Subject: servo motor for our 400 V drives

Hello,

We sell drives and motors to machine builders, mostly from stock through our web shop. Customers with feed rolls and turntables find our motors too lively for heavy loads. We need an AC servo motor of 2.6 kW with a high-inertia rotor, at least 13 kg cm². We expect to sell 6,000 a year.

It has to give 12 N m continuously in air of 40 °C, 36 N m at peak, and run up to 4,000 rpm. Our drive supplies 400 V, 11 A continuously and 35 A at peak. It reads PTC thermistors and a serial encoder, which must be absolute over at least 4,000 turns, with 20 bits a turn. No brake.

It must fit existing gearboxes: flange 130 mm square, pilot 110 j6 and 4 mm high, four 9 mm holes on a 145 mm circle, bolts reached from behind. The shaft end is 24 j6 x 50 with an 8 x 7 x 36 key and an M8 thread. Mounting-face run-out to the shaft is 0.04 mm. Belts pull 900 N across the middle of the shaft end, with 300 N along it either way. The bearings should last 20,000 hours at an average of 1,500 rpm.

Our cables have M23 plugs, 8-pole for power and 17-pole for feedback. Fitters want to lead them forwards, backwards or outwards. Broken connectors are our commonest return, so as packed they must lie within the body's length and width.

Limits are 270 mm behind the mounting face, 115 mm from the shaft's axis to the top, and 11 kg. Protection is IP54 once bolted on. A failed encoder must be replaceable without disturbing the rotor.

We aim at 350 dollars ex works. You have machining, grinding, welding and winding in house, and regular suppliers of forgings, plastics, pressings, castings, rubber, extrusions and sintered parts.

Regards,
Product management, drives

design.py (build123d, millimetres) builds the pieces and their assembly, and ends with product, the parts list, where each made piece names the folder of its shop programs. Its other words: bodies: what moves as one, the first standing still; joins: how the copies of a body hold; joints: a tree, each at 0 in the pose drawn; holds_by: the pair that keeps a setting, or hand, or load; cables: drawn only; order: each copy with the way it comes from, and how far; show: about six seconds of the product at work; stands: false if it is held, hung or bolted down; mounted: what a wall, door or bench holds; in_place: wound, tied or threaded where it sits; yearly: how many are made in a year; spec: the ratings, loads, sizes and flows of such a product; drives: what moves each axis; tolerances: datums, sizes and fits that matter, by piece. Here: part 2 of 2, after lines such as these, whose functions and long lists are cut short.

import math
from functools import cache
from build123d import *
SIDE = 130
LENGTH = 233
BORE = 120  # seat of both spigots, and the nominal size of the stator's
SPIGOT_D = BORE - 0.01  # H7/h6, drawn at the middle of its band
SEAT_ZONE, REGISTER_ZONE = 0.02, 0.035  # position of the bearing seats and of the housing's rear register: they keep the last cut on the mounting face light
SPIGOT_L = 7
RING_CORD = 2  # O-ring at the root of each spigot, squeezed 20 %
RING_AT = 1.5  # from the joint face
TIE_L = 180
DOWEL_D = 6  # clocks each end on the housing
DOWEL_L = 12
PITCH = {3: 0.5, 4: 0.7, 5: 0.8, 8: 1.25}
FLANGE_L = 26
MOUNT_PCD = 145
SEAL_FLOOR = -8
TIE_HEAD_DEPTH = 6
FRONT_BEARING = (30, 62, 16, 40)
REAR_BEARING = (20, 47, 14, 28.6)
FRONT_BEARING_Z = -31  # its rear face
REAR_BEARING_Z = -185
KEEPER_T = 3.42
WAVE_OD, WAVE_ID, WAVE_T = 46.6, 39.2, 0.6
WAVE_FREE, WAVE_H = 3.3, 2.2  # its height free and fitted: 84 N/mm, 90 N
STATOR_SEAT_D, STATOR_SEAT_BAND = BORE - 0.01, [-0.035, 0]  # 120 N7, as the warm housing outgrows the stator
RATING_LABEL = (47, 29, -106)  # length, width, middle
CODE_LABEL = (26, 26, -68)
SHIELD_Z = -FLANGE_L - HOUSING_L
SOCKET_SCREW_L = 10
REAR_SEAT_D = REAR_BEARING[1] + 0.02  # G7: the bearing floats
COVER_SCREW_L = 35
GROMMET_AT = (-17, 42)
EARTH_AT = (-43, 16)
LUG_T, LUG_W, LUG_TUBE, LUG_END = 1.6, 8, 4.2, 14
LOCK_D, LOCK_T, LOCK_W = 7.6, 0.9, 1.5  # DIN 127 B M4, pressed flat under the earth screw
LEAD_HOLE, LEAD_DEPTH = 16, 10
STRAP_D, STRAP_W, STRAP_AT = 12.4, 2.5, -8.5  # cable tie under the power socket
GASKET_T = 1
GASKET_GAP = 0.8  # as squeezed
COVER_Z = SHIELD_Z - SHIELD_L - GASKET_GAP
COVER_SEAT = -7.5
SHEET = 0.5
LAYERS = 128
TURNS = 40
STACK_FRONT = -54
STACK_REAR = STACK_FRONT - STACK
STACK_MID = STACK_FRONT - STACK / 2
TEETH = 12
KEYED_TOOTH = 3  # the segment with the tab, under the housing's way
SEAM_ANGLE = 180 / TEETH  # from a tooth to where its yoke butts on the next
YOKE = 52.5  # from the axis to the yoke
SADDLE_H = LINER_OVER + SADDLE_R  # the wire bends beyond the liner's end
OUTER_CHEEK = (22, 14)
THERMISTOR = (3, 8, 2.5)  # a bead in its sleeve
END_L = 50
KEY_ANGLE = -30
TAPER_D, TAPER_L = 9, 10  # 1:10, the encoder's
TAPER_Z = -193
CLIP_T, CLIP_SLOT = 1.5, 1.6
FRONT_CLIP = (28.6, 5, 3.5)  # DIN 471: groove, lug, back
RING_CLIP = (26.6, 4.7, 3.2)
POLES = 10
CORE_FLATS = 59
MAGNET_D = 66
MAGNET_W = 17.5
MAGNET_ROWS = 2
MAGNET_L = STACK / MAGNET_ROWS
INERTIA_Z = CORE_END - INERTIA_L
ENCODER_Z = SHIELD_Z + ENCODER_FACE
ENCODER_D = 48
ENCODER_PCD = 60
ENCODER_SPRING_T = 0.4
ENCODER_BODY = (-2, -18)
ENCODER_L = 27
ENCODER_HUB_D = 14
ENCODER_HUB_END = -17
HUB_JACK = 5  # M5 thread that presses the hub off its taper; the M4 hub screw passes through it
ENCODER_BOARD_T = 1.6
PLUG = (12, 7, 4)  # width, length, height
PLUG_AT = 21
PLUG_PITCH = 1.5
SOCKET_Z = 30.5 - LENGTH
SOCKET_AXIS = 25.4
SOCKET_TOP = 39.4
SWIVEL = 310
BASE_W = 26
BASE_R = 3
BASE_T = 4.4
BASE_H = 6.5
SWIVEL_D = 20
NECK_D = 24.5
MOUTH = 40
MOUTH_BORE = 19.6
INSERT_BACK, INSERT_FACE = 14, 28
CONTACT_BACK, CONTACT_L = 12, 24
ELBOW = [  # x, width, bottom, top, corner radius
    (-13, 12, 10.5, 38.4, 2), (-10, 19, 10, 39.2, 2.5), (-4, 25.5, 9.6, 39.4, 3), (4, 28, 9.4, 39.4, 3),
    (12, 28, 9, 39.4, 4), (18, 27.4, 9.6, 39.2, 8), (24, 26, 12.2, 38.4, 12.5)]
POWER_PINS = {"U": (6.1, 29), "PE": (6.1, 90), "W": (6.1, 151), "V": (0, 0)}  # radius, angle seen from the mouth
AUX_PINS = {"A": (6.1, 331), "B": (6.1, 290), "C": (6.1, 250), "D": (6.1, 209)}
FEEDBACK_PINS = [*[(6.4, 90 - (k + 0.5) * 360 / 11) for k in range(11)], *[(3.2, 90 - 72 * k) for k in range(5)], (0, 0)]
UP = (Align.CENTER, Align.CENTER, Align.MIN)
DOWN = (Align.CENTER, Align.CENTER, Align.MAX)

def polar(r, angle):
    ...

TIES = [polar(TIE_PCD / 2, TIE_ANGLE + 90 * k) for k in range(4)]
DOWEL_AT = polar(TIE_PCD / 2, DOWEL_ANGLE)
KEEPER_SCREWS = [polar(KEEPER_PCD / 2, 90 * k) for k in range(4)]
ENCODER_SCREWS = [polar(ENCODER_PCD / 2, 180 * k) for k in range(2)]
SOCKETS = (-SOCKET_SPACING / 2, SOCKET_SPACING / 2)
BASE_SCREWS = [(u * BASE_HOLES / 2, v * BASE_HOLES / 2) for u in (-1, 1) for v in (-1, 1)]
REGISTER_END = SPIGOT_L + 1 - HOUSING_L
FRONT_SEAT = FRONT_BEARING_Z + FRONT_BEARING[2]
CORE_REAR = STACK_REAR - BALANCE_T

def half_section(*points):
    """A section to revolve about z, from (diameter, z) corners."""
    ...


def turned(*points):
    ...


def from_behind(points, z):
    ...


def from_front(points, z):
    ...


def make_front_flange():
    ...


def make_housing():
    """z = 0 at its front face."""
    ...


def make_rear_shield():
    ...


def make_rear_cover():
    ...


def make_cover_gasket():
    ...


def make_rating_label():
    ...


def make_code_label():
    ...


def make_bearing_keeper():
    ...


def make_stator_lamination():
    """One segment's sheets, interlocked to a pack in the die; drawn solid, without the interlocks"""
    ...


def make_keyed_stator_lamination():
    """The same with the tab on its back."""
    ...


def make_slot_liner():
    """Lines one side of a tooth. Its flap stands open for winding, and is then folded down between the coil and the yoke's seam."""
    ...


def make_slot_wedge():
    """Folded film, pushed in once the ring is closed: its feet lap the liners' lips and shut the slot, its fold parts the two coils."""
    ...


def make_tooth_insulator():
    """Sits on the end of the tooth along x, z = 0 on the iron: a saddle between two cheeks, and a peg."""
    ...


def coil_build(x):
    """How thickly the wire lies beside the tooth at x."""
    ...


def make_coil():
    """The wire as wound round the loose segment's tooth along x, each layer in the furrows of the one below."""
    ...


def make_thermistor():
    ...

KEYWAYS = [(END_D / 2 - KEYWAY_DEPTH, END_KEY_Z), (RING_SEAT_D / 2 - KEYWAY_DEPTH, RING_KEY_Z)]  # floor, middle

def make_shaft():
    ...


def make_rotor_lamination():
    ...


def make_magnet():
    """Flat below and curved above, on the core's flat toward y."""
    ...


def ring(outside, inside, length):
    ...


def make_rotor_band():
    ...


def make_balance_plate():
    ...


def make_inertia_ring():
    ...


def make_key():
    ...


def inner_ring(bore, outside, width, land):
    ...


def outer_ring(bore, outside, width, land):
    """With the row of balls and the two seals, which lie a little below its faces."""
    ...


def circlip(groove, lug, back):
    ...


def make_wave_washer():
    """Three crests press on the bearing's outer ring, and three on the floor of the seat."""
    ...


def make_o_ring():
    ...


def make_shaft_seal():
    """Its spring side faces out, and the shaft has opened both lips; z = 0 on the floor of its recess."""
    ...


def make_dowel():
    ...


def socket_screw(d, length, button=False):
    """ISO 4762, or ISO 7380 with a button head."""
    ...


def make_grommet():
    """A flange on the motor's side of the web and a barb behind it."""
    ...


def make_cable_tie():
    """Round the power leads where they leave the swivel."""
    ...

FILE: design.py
def make_lock_washer():
    with BuildPart() as washer:
        add(ring(LOCK_D, LOCK_D - 2 * LOCK_W, LOCK_T))
        with Locations(Location((LOCK_D / 2, 0, LOCK_T / 2), (30, 0, 0))):
            Box(LOCK_D / 2, 0.3, 4 * LOCK_T, mode=Mode.SUBTRACT)
    return washer.part


def make_earth_lug():
    with BuildPart() as lug:
        with BuildSketch(Plane.YZ.offset(LUG_W / 2)):
            with Locations((0, LUG_T / 2)):
                RectangleRounded(LUG_W, LUG_T, 0.3)
        with BuildSketch(Plane.YZ.offset(LUG_END / 2)):
            with Locations((0, LUG_TUBE / 2)):
                RectangleRounded(LUG_TUBE, LUG_TUBE, LUG_TUBE / 2 - 0.02)
        loft()
        Cylinder(LUG_W / 2, LUG_T, align=UP)
        Box(LUG_W / 2 + 0.2, LUG_W, LUG_T, align=(Align.MIN, Align.CENTER, Align.MIN))
        Hole(4.3 / 2)
        with BuildSketch(Plane.YZ.offset(LUG_END / 2)):
            with Locations((0, LUG_TUBE / 2)):
                Circle(LUG_TUBE / 2)
                Circle(1.3, mode=Mode.SUBTRACT)
        extrude(amount=LUG_END / 2)
    return lug.part


# ---------------------------------------------------------------- encoder, z = 0 at its mounting face

def make_encoder_body():
    """With the plate spring that keeps it from turning."""
    front, back = ENCODER_BODY
    with BuildPart() as body:
        add(turned((ENCODER_HUB_D + 0.1, front), (ENCODER_D, front), (ENCODER_D, back), (ENCODER_D - 7, back), (ENCODER_D - 7, back + 5), (ENCODER_HUB_D + 0.1, back + 5)))
        with BuildSketch():
            Circle(ENCODER_D / 2 - 2)
            SlotCenterToCenter(ENCODER_PCD, 8)
            Circle(ENCODER_D / 2 - 9, mode=Mode.SUBTRACT)
            with Locations(ENCODER_SCREWS):
                Circle(3.4 / 2, mode=Mode.SUBTRACT)
        extrude(amount=-ENCODER_SPRING_T)
        with PolarLocations(ENCODER_D / 2 - 5.5, 2, 90):
            Cylinder(2.5, -front, align=DOWN)
    return body.part


def make_encoder_hub():
    """The hollow taper shaft with the code disc."""
    mouth, disc = TAPER_Z - ENCODER_Z, ENCODER_HUB_END + 2
    with BuildPart() as hub:
        revolve(half_section(
            (TAPER_D + 0.6, mouth + 0.5), (ENCODER_HUB_D, mouth + 0.5), (ENCODER_HUB_D, disc + 1), (ENCODER_D - 9, disc + 1), (ENCODER_D - 9, disc), (ENCODER_HUB_D, disc),
            (ENCODER_HUB_D, ENCODER_HUB_END), (HUB_JACK, ENCODER_HUB_END), (HUB_JACK, mouth - TAPER_L - 1), (TAPER_D - (TAPER_L + 1) / 10, mouth - TAPER_L - 1), (TAPER_D, mouth)), Axis.Z)
    return hub.part


def make_encoder_board():
    """Light sensor toward the disc; processor, turn counter, line driver and keyed header behind. z = 0 on the body."""
    width, length, height = PLUG
    with BuildPart() as board:
        Cylinder(ENCODER_D / 2 - 1.5, ENCODER_BOARD_T, align=DOWN)
        Hole(4.5)
        with Locations((0, -15.5, 0)):
            Box(8, 5, 2, align=UP)
        with Locations((0, 0, -ENCODER_BOARD_T)):
            with Locations((0, -13)):
                Box(10, 10, 1.4, align=DOWN)
            with Locations((-13, 0), (13, 0)):
                Box(5, 6, 1.6, align=DOWN)
            with Locations((0, PLUG_AT - length / 2)):
                Box(width + 2, length, height + 2, align=DOWN)
            with Locations((0, PLUG_AT, -1)):
                Box(width, length, height, align=DOWN, mode=Mode.SUBTRACT)
                with Locations((width / 4, 0, -height)):
                    Box(1.6, length, 1, align=DOWN, mode=Mode.SUBTRACT)
    return board.part


def make_encoder_cap():
    """z = 0 on the body."""
    depth = ENCODER_L + ENCODER_BODY[1]
    with BuildPart() as cap:
        add(turned((ENCODER_D - 2.6, 0), (ENCODER_D, 0), (ENCODER_D, 1 - depth), (ENCODER_D - 2, -depth), (9, -depth), (9, 1.2 - depth), (ENCODER_D - 2.6, 1.2 - depth)))
        with Locations((0, ENCODER_D / 2, 0)):
            Box(PLUG[0] + 3, 10, depth - 1.2, align=DOWN, mode=Mode.SUBTRACT)
    return cap.part


def make_encoder_plug():
    width, length, height = PLUG
    with BuildPart() as plug:
        Box(width + 0.04, length, height, align=DOWN)  # its friction lock
        with Locations((width / 4, 0, -height)):
            Box(1.4, length, 0.8, align=DOWN)
    return plug.part


# ---------------------------------------------------------------- sockets

MOUTH_PLANE = Plane.YZ.shift_origin((0, 0, SOCKET_AXIS))


def make_socket_base():
    with BuildPart() as base:
        with BuildSketch():
            RectangleRounded(BASE_W, BASE_W, BASE_R)
        extrude(amount=BASE_H)
        chamfer(base.faces().sort_by(Axis.Z)[-1].edges(), 0.8)
        with Locations((0, 0, BASE_T)):
            with Locations(BASE_SCREWS):
                Cylinder(3.6, BASE_H, align=UP, mode=Mode.SUBTRACT)
        with Locations(BASE_SCREWS):
            Hole(3.2 / 2)
        Hole(LEAD_HOLE / 2)
        with Locations((0, 0, 1)):
            Cylinder(SWIVEL_D / 2, BASE_H, align=UP, mode=Mode.SUBTRACT)
    return base.part


def make_socket_gasket():
    with BuildPart() as gasket:
        with BuildSketch():
            RectangleRounded(BASE_W, BASE_W, BASE_R)
            Circle(LEAD_HOLE / 2, mode=Mode.SUBTRACT)
            with Locations(BASE_SCREWS):
                Circle(3.2 / 2, mode=Mode.SUBTRACT)
        extrude(amount=GASKET_T)
    return gasket.part


def make_socket_elbow():
    with BuildPart() as elbow:
        for x, width, bottom, top, radius in ELBOW:
            with BuildSketch(Plane.YZ.offset(x)):
                with Locations((0, (bottom + top) / 2)):
                    RectangleRounded(width, top - bottom, radius)
        loft()
        add(turned((0, 1), (SWIVEL_D, 1), (SWIVEL_D, BASE_H), (NECK_D - 1, BASE_H), (NECK_D, BASE_H + 0.5), (NECK_D, 13), (0, 13)))
        with Locations(MOUTH_PLANE):  # collar, M23 x 1 thread and plain nose
            add(turned((0, 23), (24, 23), (24, 26), (21.6, 26), (21.6, 27), (23, 27.6), (23, 35), (21.8, 35.6), (21.8, MOUTH - 0.4), (21, MOUTH), (0, MOUTH)))
            add(turned((0, -6), (17, -6), (17, INSERT_BACK), (MOUTH_BORE, INSERT_BACK), (MOUTH_BORE, MOUTH), (0, MOUTH)), mode=Mode.SUBTRACT)
        Cylinder(LEAD_HOLE / 2 + 0.3, SOCKET_AXIS + 8, align=UP, mode=Mode.SUBTRACT)
        with Locations((-7.5, -7.5, SOCKET_TOP), (-7.5, 7.5, SOCKET_TOP)):  # the lid's two sunk screws
            add(turned((0, -1), (3, -1), (3, -2), (4.2, -2), (4.2, 1), (0, 1)), mode=Mode.SUBTRACT)
    return elbow.part


def make_power_insert():
    """z toward the mouth: a skirt, and walls between the four large pins."""
    pins = [polar(*p) for p in POWER_PINS.values()]
    with BuildPart() as insert:
        add(turned((0, INSERT_BACK), (MOUTH_BORE, INSERT_BACK), (MOUTH_BORE, MOUTH - 0.3), (MOUTH_BORE - 1.8, MOUTH - 0.3), (MOUTH_BORE - 1.8, INSERT_FACE), (0, INSERT_FACE)))
        with BuildSketch(Plane.XY.offset(INSERT_FACE)):
            for angle in (0, 60, 120, 180):
                Rectangle(MOUTH_BORE / 2 - 0.5, 0.8, rotation=angle, align=(Align.MIN, Align.CENTER))
            Circle(3.4)
            Circle(2.7, mode=Mode.SUBTRACT)
        extrude(amount=9)
        with Locations(pins):
            Hole(1)
        with Locations([polar(*p) for p in AUX_PINS.values()]):
            Hole(0.5)
    return insert.part


def make_feedback_insert():
    """z toward the mouth, with its key at the top."""
    with BuildPart() as insert:
        add(turned((0, INSERT_BACK), (MOUTH_BORE, INSERT_BACK), (MOUTH_BORE, MOUTH - 2), (MOUTH_BORE - 2.6, MOUTH - 2), (MOUTH_BORE - 2.6, INSERT_FACE + 2), (0, INSERT_FACE + 2)))
        with Locations((0, MOUTH_BORE / 2 - 1.3, INSERT_FACE)):
            Box(1.8, 1.6, MOUTH - 2 - INSERT_FACE, align=UP)
        with Locations([polar(*p) for p in FEEDBACK_PINS]):
            Hole(0.5)
    return insert.part


def contact(d):
    return turned((0, 0), (d, 0), (d, CONTACT_L - d / 2), (d / 3, CONTACT_L), (0, CONTACT_L))


# ---------------------------------------------------------------- places

MOTOR = Plane((0, 0, SIDE / 2), x_dir=(0, 1, 0), z_dir=(1, 0, 0)).location
ROTOR = MOTOR * Rot(0, 0, KEY_ANGLE)
LYING = Plane((0, 0, 0), x_dir=(0, 0, 1), z_dir=(0, 1, 0)).location  # z up, x along the shaft
POWER, FEEDBACK = [Pos(SOCKET_Z, y, SIDE) for y in SOCKETS]
TOOTH_ANGLES = [360 / TEETH * k for k in range(TEETH)]
POLE_ANGLES = [360 / POLES * k for k in range(POLES)]
THERMISTOR_TEETH = (7, 9, 11)  # one of each phase
THERMISTOR_R = 48
PLUG_Z = ENCODER_Z + ENCODER_BODY[1] - ENCODER_BOARD_T - 1
LUG_ANGLE = 60


def coil_head(r):
    """z of the rear end of a coil at that radius."""
    return STACK_REAR - SADDLE_H - coil_build(r)


def at(z):
    return Pos(0, 0, z)


def turn(angle):
    return Rot(0, 0, angle)


def pin_places(socket, pins):
    return [socket * MOUTH_PLANE.location * Pos(*polar(*p), CONTACT_BACK) for p in pins]


if __name__ == "__main__":
    stator_lamination, rotor_lamination = make_stator_lamination(), make_rotor_lamination()
    liner, wedge, insulator, coil, thermistor = make_slot_liner(), make_slot_wedge(), make_tooth_insulator(), make_coil(), make_thermistor()
    magnet, balance_plate, key, o_ring, dowel = make_magnet(), make_balance_plate(), make_key(), make_o_ring(), make_dowel()
    base, elbow, power_contact, signal_contact = make_socket_base(), make_socket_elbow(), contact(2), contact(1)
    tie_screw, cover_screw, keeper_screw = socket_screw(5, TIE_L), socket_screw(4, COVER_SCREW_L), socket_screw(4, 10)
    spring_screw, base_screw, socket_gasket = socket_screw(3, 6), socket_screw(3, SOCKET_SCREW_L, button=True), make_socket_gasket()
    squeeze = (GASKET_T - GASKET_GAP) / 2
    assembly = Compound(children=[
        MOTOR * at(-FLANGE_L) * make_housing(),  # Housing-1
        MOTOR * make_front_flange(),  # Front flange-1
        MOTOR * at(SEAL_FLOOR) * make_shaft_seal(),  # Shaft seal-1
        MOTOR * at(SHIELD_Z) * make_rear_shield(),  # Rear shield-1
        MOTOR * at(COVER_Z) * make_rear_cover(),  # Rear cover-1
        MOTOR * at(COVER_Z - squeeze) * make_cover_gasket(),  # Cover gasket-1
        *[MOTOR * at(z) * o_ring for z in (-FLANGE_L - RING_AT, SHIELD_Z + RING_AT)],  # Spigot ring
        *[MOTOR * Pos(*DOWEL_AT, z - DOWEL_L / 2) * dowel for z in (-FLANGE_L, SHIELD_Z)],  # Dowel
        *[MOTOR * place * tie_screw for place in from_front(TIES, -TIE_HEAD_DEPTH)],  # Tie screw
        *[MOTOR * place * cover_screw for place in from_behind(TIES, COVER_Z + COVER_SEAT)],  # Cover screw
        Pos(RATING_LABEL[2], 0, SIDE) * make_rating_label(),  # Rating label-1
        Pos(CODE_LABEL[2], 0, SIDE) * make_code_label(),  # Code label-1
        *[MOTOR * at(STACK_REAR) * turn(a) * stator_lamination for k, a in enumerate(TOOTH_ANGLES) if k != KEYED_TOOTH],  # Stator lamination
        MOTOR * at(STACK_REAR) * turn(TOOTH_ANGLES[KEYED_TOOTH]) * make_keyed_stator_lamination(),  # Keyed stator lamination-1
        *[MOTOR * at(STACK_MID) * turn(a) * Rot(flip, 0, 0) * turn(SEAM_ANGLE) * liner for flip in (0, 180) for a in TOOTH_ANGLES],  # Slot liner
        *[MOTOR * turn(a) * end * insulator for end in (at(STACK_FRONT), at(STACK_REAR) * Rot(180, 0, 0)) for a in TOOTH_ANGLES],  # Tooth insulator
        *[MOTOR * at(STACK_MID) * turn(a) * coil for a in TOOTH_ANGLES],  # Coil
        *[MOTOR * at(STACK_MID) * turn(a + 180 / TEETH) * wedge for a in TOOTH_ANGLES],  # Slot wedge
        *[MOTOR * turn(TOOTH_ANGLES[k]) * Pos(THERMISTOR_R, 0, coil_head(THERMISTOR_R)) * Rot(0, 180 / TEETH, 0) * thermistor for k in THERMISTOR_TEETH],  # Thermistor
        ROTOR * make_shaft(),  # Shaft-1
        *[ROTOR * Pos(0, floor, z) * LYING * key for floor, z in KEYWAYS],  # Key
        *[ROTOR * at(z) * balance_plate for z in (STACK_FRONT, CORE_REAR)],  # Balance plate
        *[ROTOR * at(STACK_FRONT - (k + 1) * SHEET) * rotor_lamination for k in range(LAYERS)],  # Rotor lamination
        *[ROTOR * at(STACK_REAR + row * MAGNET_L) * turn(a) * magnet for row in range(MAGNET_ROWS) for a in POLE_ANGLES[0::2]],  # North magnet
        *[ROTOR * at(STACK_REAR + row * MAGNET_L) * turn(a) * magnet for row in range(MAGNET_ROWS) for a in POLE_ANGLES[1::2]],  # South magnet
        ROTOR * at(STACK_REAR) * make_rotor_band(),  # Rotor band-1
        ROTOR * at(INERTIA_Z) * turn(90) * make_inertia_ring(),  # Inertia ring-1
        ROTOR * at(INERTIA_Z - CLIP_T) * circlip(*RING_CLIP),  # Ring circlip-1
        ROTOR * at(FRONT_SEAT) * circlip(*FRONT_CLIP),  # Bearing circlip-1
        ROTOR * at(FRONT_BEARING_Z) * inner_ring(*FRONT_BEARING),  # Front bearing inner-1
        MOTOR * at(FRONT_BEARING_Z) * outer_ring(*FRONT_BEARING),  # Front bearing outer-1
        ROTOR * at(REAR_BEARING_Z) * inner_ring(*REAR_BEARING),  # Rear bearing inner-1
        MOTOR * at(REAR_BEARING_Z) * outer_ring(*REAR_BEARING),  # Rear bearing outer-1
        MOTOR * at(REAR_BEARING_Z - WAVE_H) * make_wave_washer(),  # Wave washer-1
        MOTOR * at(FRONT_BEARING_Z - KEEPER_T) * make_bearing_keeper(),  # Bearing keeper-1
        *[MOTOR * place * keeper_screw for place in from_behind(KEEPER_SCREWS, FRONT_BEARING_Z - KEEPER_T)],  # Keeper screw
        MOTOR * at(ENCODER_Z) * make_encoder_body(),  # Encoder body-1
        ROTOR * at(ENCODER_Z) * make_encoder_hub(),  # Encoder hub-1
        MOTOR * at(ENCODER_Z + ENCODER_BODY[1]) * make_encoder_board(),  # Encoder board-1
        MOTOR * at(ENCODER_Z + ENCODER_BODY[1]) * make_encoder_cap(),  # Encoder cap-1
        MOTOR * Pos(0, PLUG_AT, PLUG_Z) * make_encoder_plug(),  # Encoder plug-1
        ROTOR * from_behind([(0, 0)], ENCODER_Z + ENCODER_HUB_END)[0] * socket_screw(4, 12),  # Hub screw-1
        *[MOTOR * place * spring_screw for place in from_behind(ENCODER_SCREWS, ENCODER_Z - ENCODER_SPRING_T)],  # Encoder screw
        MOTOR * Pos(*GROMMET_AT, SHIELD_Z) * make_grommet(),  # Grommet-1
        MOTOR * Pos(*EARTH_AT, ENCODER_Z) * turn(LUG_ANGLE) * Rot(180, 0, 0) * make_earth_lug(),  # Earth lug-1
        MOTOR * from_behind([EARTH_AT], ENCODER_Z - LUG_T)[0] * make_lock_washer(),  # Lock washer-1
        MOTOR * from_behind([EARTH_AT], ENCODER_Z - LUG_T - LOCK_T)[0] * socket_screw(4, 8),  # Earth screw-1
        *[socket * at(-GASKET_GAP - squeeze) * socket_gasket for socket in (POWER, FEEDBACK)],  # Socket gasket
        POWER * at(STRAP_AT - STRAP_W / 2) * make_cable_tie(),  # Cable tie-1
        POWER * base,  # Power base-1
        POWER * elbow,  # Power elbow-1
        POWER * MOUTH_PLANE.location * make_power_insert(),  # Power insert-1
        *[place * power_contact for place in pin_places(POWER, POWER_PINS.values())],  # Power pin
        *[place * signal_contact for place in pin_places(POWER, AUX_PINS.values())],  # Auxiliary pin
        FEEDBACK * base,  # Feedback base-1
        FEEDBACK * elbow,  # Feedback elbow-1
        FEEDBACK * MOUTH_PLANE.location * make_feedback_insert(),  # Feedback insert-1
        *[place * signal_contact for place in pin_places(FEEDBACK, FEEDBACK_PINS)],  # Feedback pin
        *[socket * place * base_screw for socket in (POWER, FEEDBACK) for place in from_front(BASE_SCREWS, BASE_T)],  # Socket screw
    ])


def copies(piece, count, first=1):
    return [f"{piece}-{k}" for k in range(first, first + count)]


def made(name, material, finish, **more):
    return {name: {"folder": name.lower().replace(" ", "_"), "material": material, "finish": finish, **more}}


def bought(name, what, material, finish, grams, **more):
    return {name: {"bought": what, "material": material, "finish": finish, "grams": grams, **more}}


def spot(place, point, way, body="frame"):
    """A point of a cable and its direction there, both given in the frame of place."""
    start = (place * Pos(*point)).position
    heading = ((place * Pos(*(Vector(point) + Vector(way)))).position - start).normalized()
    return [body, [round(v, 2) for v in start], [round(v, 3) for v in heading]]


def on_coil(tooth, r, way):
    return spot(MOTOR * turn(360 / TEETH * tooth), (r, 0, coil_head(r)), (0, 0, way))


def round_stator(angle, r, z, way=(0, 1, 0)):
    return spot(MOTOR * turn(angle), (r, 0, z), way)


def link(first, last, r, d=2):
    """Sleeved wire from one coil to another, laced behind the coil heads."""
    lift = 4 * d
    start, end = 360 / TEETH * first + math.degrees(lift / r), 360 / TEETH * last - math.degrees(lift / r)
    steps = math.ceil((end - start) / 30)
    arc = [round_stator(start + (end - start) * k / steps, r, coil_head(r) - lift) for k in range(steps + 1)]
    return {"d": d, "finish": "#e8dfc0 plastic", "through": [on_coil(first, r, -1), *arc, on_coil(last, r, 1)]}


def down_elbow(socket, body, pin, lane, bend):
    """From the back of a pin round the elbow and down through the swivel, where the wires twist."""
    y, z = polar(*pin)
    z += SOCKET_AXIS
    return [spot(socket, (CONTACT_BACK, y, z), (-1, 0, 0), body), spot(socket, (lane[0] + bend, y, z), (-1, 0, 0), body),
            spot(socket, (*lane, z - bend), (0, 0, -1), body), spot(socket, (*lane, STRAP_AT), (0, 0, -1))]


def to_stator(pin, lane, bend, eye):
    """A lead of the power socket as far as the motor's side of the grommet."""
    x, y = GROMMET_AT[0] + eye[0], GROMMET_AT[1] + eye[1]
    through = [spot(MOTOR, (x, y, SHIELD_Z + z), (0, 0, 1)) for z in (-10, 4)]
    return [*down_elbow(POWER, "power elbow", pin, lane, bend), *through]


def phase_lead(name, colour, lane, eye, tooth, way=0, r=49, d=2.4):
    """Straight past the inertia ring to the coil heads; way: the sense in which it is laced round them to its coil."""
    lift = 4 * d
    bend = way * math.degrees(lift / r)
    x, y = GROMMET_AT[0] + eye[0], GROMMET_AT[1] + eye[1]
    start, end = math.degrees(math.atan2(y, x)) + 1.5 * bend, 360 / TEETH * tooth - bend
    laced = [round_stator(angle, radius, coil_head(r) - lift, (0, way, 0)) for angle, radius in ((start, math.hypot(x, y)), (end, r)) if way]
    return {"d": d, "finish": f"{colour} plastic", "through": [*to_stator(POWER_PINS[name], lane, 9, eye), *laced, on_coil(tooth, r, 1)]}


def on_thermistor(tooth, end, way):
    bead = MOTOR * turn(360 / TEETH * tooth) * Pos(THERMISTOR_R, 0, coil_head(THERMISTOR_R)) * Rot(0, 180 / TEETH, 0)
    return spot(bead, (0, end * THERMISTOR[1] / 2, -THERMISTOR[2] / 2), (0, way, 0))


def thermistor_lead(name, colour, lane, eye, way):
    """Straight to the coil heads, and laced round them to one end of the chain."""
    tooth, start = THERMISTOR_TEETH[0 if way > 0 else -1], math.degrees(math.atan2(GROMMET_AT[1], GROMMET_AT[0])) + 18 * way
    end, r = 360 / TEETH * (tooth - 0.7 * way) - 360 * (way < 0), YOKE + 1
    laced = [round_stator(start + (end - start) * k / 4, r, STACK_REAR - OUTER_CHEEK[1] - 2, (0, way, 0)) for k in range(5)]
    return {"d": 1.1, "finish": f"{colour} plastic", "through": [*to_stator(AUX_PINS[name], lane, 5, eye), *laced, on_thermistor(tooth, -way, way)]}


def thermistor_link(first, last):
    over = round_stator(180 / TEETH * (first + last), THERMISTOR_R, coil_head(THERMISTOR_R) - 3)
    return {"d": 1.1, "finish": "blue plastic", "through": [on_thermistor(first, 1, 1), over, on_thermistor(last, -1, 1)]}


def encoder_core(pole, pin, colour):
    y, z = polar(*FEEDBACK_PINS[pin - 1])
    plug = spot(MOTOR, ((pole - 3) * PLUG_PITCH, PLUG_AT + PLUG[1] / 2, PLUG_Z - PLUG[2] / 2), (0, -1, 0))
    return {"d": 1, "finish": f"{colour} plastic", "through": [*down_elbow(FEEDBACK, "feedback elbow", FEEDBACK_PINS[pin - 1], (-0.6 * z, 0.7 * y), 5), plug]}


def register(face, way, seat_d, seat_z):
    """The bands of an end's spigot, and of the bearing seat that is turned in the same chucking."""
    spigot = [SPIGOT_D / 2, 0, face + way * SPIGOT_L / 2]
    return {"general": "ISO 2768-mK", "datums": [[(BORE + SIDE) / 4, 0, face], spigot],
            "features": [{"at": spigot, "size": "js6"}, {"at": [seat_d / 2, 0, seat_z], "position": SEAT_ZONE}]}


def one_by_one(names, way, travel):
    return [{"put": [name], "from": way, "travel": travel} for name in names]


def put(names, way, travel):
    return {"put": names, "from": way, "travel": travel}


def outward(angle):
    return [0, *polar(1, angle)]


def wound_segment(k):
    """A segment is insulated and wound on its own, on a spindle, with both sides of its tooth open."""
    return {"group": f"segment {k + 1}", "steps": [
        {"put": [SEGMENTS[k]]},
        put([INSULATORS[k]], FRONT, 10),
        put([INSULATORS[k + TEETH]], REAR, 10),
        put([LINERS[k]], outward(TOOTH_ANGLES[k] + 90), 15),
        put([LINERS[k + TEETH]], outward(TOOTH_ANGLES[k] - 90), 15),
        {"put": [COILS[k]], "in_place": "wound"}]}


FRONT, REAR, ABOVE = [1, 0, 0], [-1, 0, 0], [0, 0, 1]
SEGMENTS = copies("Stator lamination", TEETH - 1)
SEGMENTS.insert(KEYED_TOOTH, "Keyed stator lamination-1")
ROTOR_STACK = copies("Rotor lamination", LAYERS)
COILS, LINERS, INSULATORS = copies("Coil", TEETH), copies("Slot liner", 2 * TEETH), copies("Tooth insulator", 2 * TEETH)
WEDGES = copies("Slot wedge", TEETH)
MAGNETS = [(f"{pole} magnet-{row * POLES // 2 + k + 1}", row, POLE_ANGLES[2 * k + side]) for row in range(MAGNET_ROWS)
           for side, pole in enumerate(("North", "South")) for k in range(POLES // 2)]
POWER_ELBOW = ["Power elbow-1", "Power insert-1", *copies("Power pin", len(POWER_PINS)), *copies("Auxiliary pin", len(AUX_PINS))]
FEEDBACK_ELBOW = ["Feedback elbow-1", "Feedback insert-1", *copies("Feedback pin", len(FEEDBACK_PINS))]
ENCODER = f"optical absolute encoder 48 mm, 23 bit, 16 bit multi-turn, 5 V 125 mA, taper bore 9, jacking thread M{HUB_JACK}"
POWER_SOCKET = "M23 swivel elbow connector, 8 pins, 630 V 30 A, 310 degrees, friction-held"
FEEDBACK_SOCKET = "M23 swivel elbow connector, 17 pins, 125 V 7 A, 310 degrees, friction-held"
BEARING_6206 = "ball bearing 6206-2RS, 30 x 62 x 16, polyurea grease"
MAGNET = f"NdFeB magnet N42UH {MAGNET_L:g} x {MAGNET_W} x {(MAGNET_D - CORE_FLATS) / 2}"
BLACK = "#26222a paint"

product = {
    "name": "AC servo motor, 130 mm flange, 2.6 kW",
    "yearly": 6000,
    "pieces": {
        **made("Housing", "aluminium 6063-T6", BLACK),
        **made("Front flange", "aluminium A380", BLACK),  # its machined faces are masked and stay bright
        **made("Rear shield", "aluminium A380", BLACK),
        **made("Rear cover", "aluminium A380", "blasted aluminium"),
        **made("Cover gasket", "rubber NBR", "black rubber"),
        **made("Rating label", "PET", "#cfd0d6 plastic"),
        **made("Code label", "PET", "#cfd0d6 plastic"),
        **made("Stator lamination", "electrical steel M400-50A", "grey steel"),
        **made("Keyed stator lamination", "electrical steel M400-50A", "grey steel"),
        **made("Tooth insulator", "PBT-GF30 V0", "#e6dcc0 plastic"),
        **made("Shaft", "steel C45", "bright steel"),
        **made("Balance plate", "aluminium 5052-H32", "aluminium"),
        **made("Rotor lamination", "electrical steel M400-50A", "grey steel"),
        **made("Inertia ring", "steel C45", "blackened steel"),
        **made("Bearing keeper", "steel C45", "zinc steel"),
        **bought("Coil", f"enamelled copper winding wire 1.25 mm, class F, {TURNS} turns", "copper", "copper", 82),
        **bought("Slot liner", "preformed slot liner, aramid and polyester laminate NMN 0.25, class F", "aramid paper", "#eee8d5 plastic", 0.5, flexible=True),
        **bought("Slot wedge", "preformed slot wedge with phase separator, aramid and polyester laminate NMN 0.25, class F", "aramid paper", "#eee8d5 plastic", 0.7, flexible=True),
        **bought("Thermistor", "PTC thermistor DIN 44081, 130 C", "ceramic", "blue plastic", 0.5),
        **bought("North magnet", f"{MAGNET}, north outward", "NdFeB", "nickel", 13.1),
        **bought("South magnet", f"{MAGNET}, south outward", "NdFeB", "nickel", 13.1),
        **bought("Rotor band", "resin-impregnated glass banding tape 0.3 mm", "glass fibre", "#d9cf9f plastic", 7),
        **bought("Key", "parallel key DIN6885 A 8 x 7 x 36, steel C45", "steel C45", "bright steel", 15),
        **bought("Ring circlip", "shaft circlip DIN 471 28 x 1.5, groove 26.6 x 1.6", "spring steel", "blackened spring steel", 2.7),
        **bought("Bearing circlip", "shaft circlip DIN 471 30 x 1.5, groove 28.6 x 1.6", "spring steel", "blackened spring steel", 3.2),
        **bought("Front bearing inner", BEARING_6206, "bearing steel 100Cr6", "bright steel", 60),
        **bought("Front bearing outer", BEARING_6206, "bearing steel 100Cr6", "bright steel", 140),
        **bought("Rear bearing inner", "BEARING 6204", "bearing steel 100Cr6", "bright steel", 32),  # sealed, as the front one
        **bought("Rear bearing outer", "BEARING 6204", "bearing steel 100Cr6", "bright steel", 74),
        **bought("Wave washer", f"wave spring washer for bearing 6204, {WAVE_OD} x {WAVE_ID} x {WAVE_T}, {WAVE_FREE} free, 90 N", "spring steel", "bright steel", 2.3, flexible=True),
        **bought("Encoder body", ENCODER, "aluminium", "aluminium", 62),
        **bought("Encoder hub", ENCODER, "stainless steel", "bright steel", 16),
        **bought("Encoder board", ENCODER, "FR4", "green plastic", 7),
        **bought("Encoder cap", ENCODER, "PBT", "black plastic", 5),
        **bought("Encoder plug", "keyed wire-to-board plug, 7 poles, pitch 1.5", "PA6", "white plastic", 0.5),
        **bought("Grommet", "push-in silicone grommet for a 12 mm hole, 12 x 8, 3 mm panel, 180 C", "silicone", "black rubber", 1, flexible=True),
        **bought("Cable tie", "cable tie 2.5 x 100, heat-stabilised", "PA66", "white plastic", 0.2, flexible=True),
        **bought("Earth lug", "bare ring terminal 2.5 mm2, M4", "copper, tinned", "tin", 1.2),
        **bought("Lock washer", "spring lock washer M4, DIN 127 B, 4.1 x 7.6 x 0.9", "zinc steel", "zinc steel", 0.2),
        **bought("Socket gasket", "flat gasket for an M23 connector flange, 26 x 26 x 1", "rubber NBR", "black rubber", 0.6),
        **bought("Shaft seal", "rotary shaft lip seal DIN 3760 AS 30 x 47 x 7, FKM, greased between its lips", "rubber FKM", "black rubber", 12, flexible=True),
        **bought("Tie screw", f"long socket cap screw M5 x {TIE_L}, grade 12.9", "steel", "blackened steel", 29,
                 threads=[{"male": True, "d": 5, "pitch": PITCH[5], "from": [0, 0, 35 - TIE_L], "to": [0, 0, -TIE_L]}]),
        **bought("Power base", POWER_SOCKET, "zinc", "nickel", 14),
        **bought("Power elbow", POWER_SOCKET, "zinc", "nickel", 85),
        **bought("Power insert", POWER_SOCKET, "PA6-GF30", "#e4e2dc plastic", 6),
        **bought("Power pin", POWER_SOCKET, "brass", "gold", 0.6),
        **bought("Auxiliary pin", POWER_SOCKET, "brass", "gold", 0.15),
        **bought("Feedback base", FEEDBACK_SOCKET, "zinc", "nickel", 14),
        **bought("Feedback elbow", FEEDBACK_SOCKET, "zinc", "nickel", 85),
        **bought("Feedback insert", FEEDBACK_SOCKET, "PA6-GF30", "#6e5644 plastic", 6),
        **bought("Feedback pin", FEEDBACK_SOCKET, "brass", "gold", 0.15),
        "Spigot ring": {"bought": f"ORING {BORE}x{RING_CORD}", "material": "rubber FKM", "finish": "black rubber"},
        "Dowel": {"bought": f"ISO2338 {DOWEL_D}x{DOWEL_L}"},
        "Cover screw": {"bought": f"ISO4762 M4x{COVER_SCREW_L}"},
        "Keeper screw": {"bought": "ISO4762 M4x10"},
        "Hub screw": {"bought": "ISO4762 M4x12"},
        "Earth screw": {"bought": "ISO4762 M4x8"},
        "Encoder screw": {"bought": "ISO4762 M3x6"},
        "Socket screw": {"bought": f"ISO7380 M3x{SOCKET_SCREW_L}"},
    },
    "bodies": {
        "frame": ["Housing-1"],
        "rotor": ["Shaft-1", *copies("Key", 2), *copies("Balance plate", 2), *ROTOR_STACK, *[name for name, _, _ in MAGNETS], "Rotor band-1", "Inertia ring-1",
                  "Ring circlip-1", "Bearing circlip-1", "Front bearing inner-1", "Rear bearing inner-1", "Encoder hub-1", "Hub screw-1"],
        "power elbow": POWER_ELBOW,
        "feedback elbow": FEEDBACK_ELBOW,
    },

    "joins": [
        # The rotor's stack is baked together by its bonding varnish; the wound stator is impregnated with resin
        *[[a, b, "glue"] for a, b in zip(ROTOR_STACK, ROTOR_STACK[1:])],
        # The segments' seams are laser-welded from outside, in their grooves: pulsed, without filler, 0.5 deep, opposite seams in turn
        *[[SEGMENTS[k - 1], SEGMENTS[k], "weld"] for k in range(TEETH)],
        # The welded ring is shrunk in as one, with retaining compound; the fit bears on every segment, and the keyed one is named
        [SEGMENTS[KEYED_TOOTH], "Housing-1", "press"],
        *[[name, "Shaft-1", "press"] for name in ROTOR_STACK],
        *[[liner, coil, "glue"] for liner, coil in zip(LINERS, 2 * COILS)],
        *[[wedge, liner, "glue"] for wedge, liner in zip(WEDGES, LINERS)],
        *[[name, SEGMENTS[k % TEETH], "glue"] for k, name in enumerate(INSULATORS)],
        *[[COILS[k % TEETH], name, "glue"] for k, name in enumerate(INSULATORS)],
        *[[f"Thermistor-{k + 1}", COILS[tooth], "glue"] for k, tooth in enumerate(THERMISTOR_TEETH)],
        # A magnet is glued to every sheet under it; one is named
        *[[name, ROTOR_STACK[-1 if row == 0 else 0], "glue"] for name, row, _ in MAGNETS],
        *[["Rotor band-1", name, "glue"] for name, _, _ in MAGNETS],
        *[[name, "Shaft-1", "press"] for name in (*copies("Key", 2), *copies("Balance plate", 2), "Inertia ring-1", "Front bearing inner-1", "Rear bearing inner-1")],
        *[[f"Balance plate-{k + 1}", ROTOR_STACK[-k], "glue"] for k in range(2)],
        *[[name, "Housing-1", "press"] for name in copies("Dowel", 2)],
        *[[name, "Housing-1", "glue"] for name in ("Rating label-1", "Code label-1")],
        # The circlips are opened with pliers and spring into their grooves
        *[[name, "Shaft-1", "snap"] for name in ("Ring circlip-1", "Bearing circlip-1")],
        ["Grommet-1", "Rear shield-1", "snap"],
        ["Shaft seal-1", "Front flange-1", "press"],
        ["Encoder plug-1", "Encoder board-1", "press"],  # its contacts and friction lock hold it, and it pulls out by hand
        # All screws but the earth screw go in with thread locker, which is not listed
    ],
    # A swivel's range is the socket's own 310 degrees; side by side, the elbows meet 25 to 45 degrees before its ends
    "joints": [
        {"name": "shaft", "type": "hinge", "on": "frame", "moves": "rotor", "at": [0, 0, SIDE / 2], "axis": FRONT},
        {"name": "power swivel", "type": "hinge", "on": "frame", "moves": "power elbow", "at": [SOCKET_Z, SOCKETS[0], SIDE], "axis": ABOVE,
         "range": [-90 - SWIVEL / 2, -90 + SWIVEL / 2], "holds_by": ["Power elbow-1", "Power base-1"]},
        {"name": "feedback swivel", "type": "hinge", "on": "frame", "moves": "feedback elbow", "at": [SOCKET_Z, SOCKETS[1], SIDE], "axis": ABOVE,
         "range": [90 - SWIVEL / 2, 90 + SWIVEL / 2], "holds_by": ["Feedback elbow-1", "Feedback base-1"]},
    ],
    # With the magnets at 80 C: 12 N m at under 9.2 A and, the teeth saturating, 36 N m at 30 A. Cold it makes 365 V at 4000 rpm
    "drives": [{"joint": "shaft", "by": ["Coil-1", "North magnet-1"], "rated": 12, "peak": 36, "speed": 4000 * 6, "brake": False}],
    # Supply, all from the drive in its cabinet, which also holds the fuses, the safe torque off and the overheating trip:
    #   400 V three-phase, 9.2 A, 30 A peak: power pins 1, 4, 3 (U, V, W), 1.5 mm2 PTFE leads, four coils a phase, star;
    #     all are wound alike; neighbouring coils of a phase, and opposite ones, are linked against each other, and V's first coil against those of U and W
    #   protective earth: power pin 2, 1.5 mm2, ring lug on a bare post of the rear shield
    #   thermistor input, 2.5 V, 1 mA: power pins A and B, three PTCs in series; C and D are for a brake and stay free
    #   5 V, 125 mA, serial pair, 3.6 V battery pair and screen: seven feedback pins, keyed plug on the encoder's board
    "cables": [
        phase_lead("U", "black", (-2, 4.4), (2.5, 0), 6, 1),
        phase_lead("V", "red", (1, 0), (0, -2.5), 4),
        phase_lead("W", "blue", (-2, -4.4), (-2.2, 1.3), 2, -1),
        *[link(tooth, tooth + 1, 45.5, 1.3) for tooth in range(0, TEETH, 2)],
        link(3, 8, 38.5), link(5, 10, 41), link(7, 12, 43.5),
        link(9, 11, 50.7), link(11, 13, 50.7),
        {"d": 2.4, "finish": "#9ab82e plastic", "through": [
            *down_elbow(POWER, "power elbow", POWER_PINS["PE"], (-5, 0), 9),
            spot(MOTOR * Pos(*EARTH_AT, ENCODER_Z) * turn(LUG_ANGLE), (LUG_END, 0, -LUG_TUBE / 2), (-1, 0, 0))]},
        thermistor_lead("A", "black", (3, 4.8), (1.6, 2.7), -1),
        thermistor_lead("B", "blue", (4.5, -1.5), (0, 3.1), 1),
        *[thermistor_link(a, b) for a, b in zip(THERMISTOR_TEETH, THERMISTOR_TEETH[1:])],
        *[encoder_core(pole, pin, colour) for pole, (pin, colour) in enumerate(
            ((9, "red"), (10, "black"), (11, "brown"), (17, "grey"), (1, "white"), (2, "blue"), (3, "purple")))],
    ],
    "order": [
        {"put": ["Housing-1"]},
        *[wound_segment(k) for k in range(TEETH)],
        # The wound segments are stood loosely round a sprung mandrel, and a collet draws them shut for welding
        {"group": "stator", "steps": [
            {"put": ["@segment 1"]},
            *one_by_one([f"@segment {k + 1}" for k in range(1, TEETH)], FRONT, 95),
            put(WEDGES, FRONT, 80),
            put(copies("Thermistor", 3), REAR, 15)]},
        put(["@stator"], FRONT, 110),
        put(["Dowel-1"], FRONT, 10),
        put(["Dowel-2"], REAR, 10),
        {"group": "flange", "steps": [{"put": ["Front flange-1"]}, put(["Spigot ring-1"], REAR, 10), put(["Shaft seal-1"], FRONT, 15)]},
        {"group": "core", "steps": [{"put": ROTOR_STACK[:1]}, *one_by_one(ROTOR_STACK[1:], REAR, 5)]},
        {"group": "rotor", "steps": [
            {"put": ["Shaft-1"]},
            put(["Balance plate-1"], REAR, 160),
            put(["@core"], REAR, 155),
            put(["Balance plate-2"], REAR, 95),
            *[put([name], outward(90 + KEY_ANGLE + angle), 10) for name, _, angle in MAGNETS],
            {"put": ["Rotor band-1"], "in_place": "wound"},
            put(["Key-2"], outward(90 + KEY_ANGLE), 25),
            put(["Inertia ring-1"], REAR, 90),
            put(["Ring circlip-1"], REAR, 45),
            put(["Rear bearing inner-1", "Rear bearing outer-1"], REAR, 35),
            put(["Bearing keeper-1"], FRONT, 90),
            put(["Front bearing inner-1", "Front bearing outer-1"], FRONT, 85),
            put(["Bearing circlip-1"], FRONT, 70),
            put(["@flange"], FRONT, 90),
            put(copies("Keeper screw", 4), REAR, 15)]},
        put(["@rotor"], FRONT, 185),
        {"group": "shield", "steps": [
            {"put": ["Rear shield-1"]},
            put(["Spigot ring-2"], FRONT, 10),
            put(["Wave washer-1"], FRONT, 20),
            put(["Grommet-1"], FRONT, 15)]},
        put(["@shield"], REAR, 40),
        put(copies("Tie screw", 4), FRONT, TIE_L + 5),
        # Now the mounting face and pilot, drawn finished, get their last cut: the shaft stands still between centres, and the case turns on its own bearings
        put(["Encoder body-1", "Encoder hub-1", "Encoder board-1", "Encoder cap-1"], REAR, 35),
        put(["Hub screw-1"], REAR, 30),
        put(copies("Encoder screw", 2), REAR, 40),
        put(["Earth lug-1"], REAR, 35),
        put(["Lock washer-1"], REAR, 35),
        put(["Earth screw-1"], REAR, 40),
        put(copies("Socket gasket", 2), ABOVE, 5),
        # The elbows overhang the screws: the sockets come with their bases loose, and each wired elbow goes into its swivel last
        put(["Power base-1", "Feedback base-1"], ABOVE, 10),
        put(copies("Socket screw", 8), ABOVE, 20),
        put(POWER_ELBOW, ABOVE, 20),
        put(FEEDBACK_ELBOW, ABOVE, 20),
        {"put": ["Cable tie-1"], "in_place": "tied"},
        {"put": ["Encoder plug-1"], "path": [[0, 0, 8], [-15, 0, 0]]},
        put(["Cover gasket-1"], REAR, 5),
        put(["Rear cover-1"], REAR, 10),
        put(copies("Cover screw", 4), REAR, COVER_SCREW_L + 10),
        put(["Key-1"], outward(90 + KEY_ANGLE), 10),
        put(["Rating label-1", "Code label-1"], ABOVE, 5),
    ],
    "show": [
        {"move": {"power swivel": -180, "feedback swivel": 180}, "seconds": 1.2},
        {"move": {"shaft": 1080}, "seconds": 2, "steady": True},
        {"move": {"shaft": 990}, "seconds": 0.6},
        {"move": {"shaft": 720}, "seconds": 1},
        {"move": {"power swivel": 0, "feedback swivel": 0}, "seconds": 1.2},
    ],
    "tolerances": {
        "Front flange": register(-FLANGE_L, -1, FRONT_BEARING[1], FRONT_BEARING_Z + FRONT_BEARING[2] / 2),
        "Rear shield": register(0, 1, REAR_SEAT_D, REAR_BEARING_Z + REAR_BEARING[2] / 2 - SHIELD_Z),
        "Housing": {"general": "ISO 2768-mK", "datums": [[(BORE + SIDE) / 4, 0, 0], [STATOR_SEAT_D / 2, 0, STACK_MID + FLANGE_L]],
                    "features": [{"at": [STATOR_SEAT_D / 2, 0, STACK_MID + FLANGE_L], "size": STATOR_SEAT_BAND},
                                 {"at": [BORE / 2, 0, -SPIGOT_L], "size": "H7"},
                                 {"at": [BORE / 2, 0, REGISTER_END - 2], "size": "H7", "position": REGISTER_ZONE}]},
    },
    "stands": False,  # at work it is bolted on by its flange
    "mounted": ["Front flange-1"],
    "spec": {
        # Watts at the shaft; IP54 holds once the flange is bolted on, with the lip seal round the shaft
        "size": [LENGTH + END_L, SIDE, SIDE + SOCKET_TOP], "grams": 9700, "volts": 400, "watts": 2600, "ip": 54,
        "mates": [["Front flange-1", f"PCD {MOUNT_PCD}"]],
        "loads": [{"joint": "shaft", "newton_metres": 36}, {"on": "Shaft-1", "newtons": 900, "way": [0, 0, -1], "at": [END_L / 2, 0, SIDE / 2]}],
    },
}
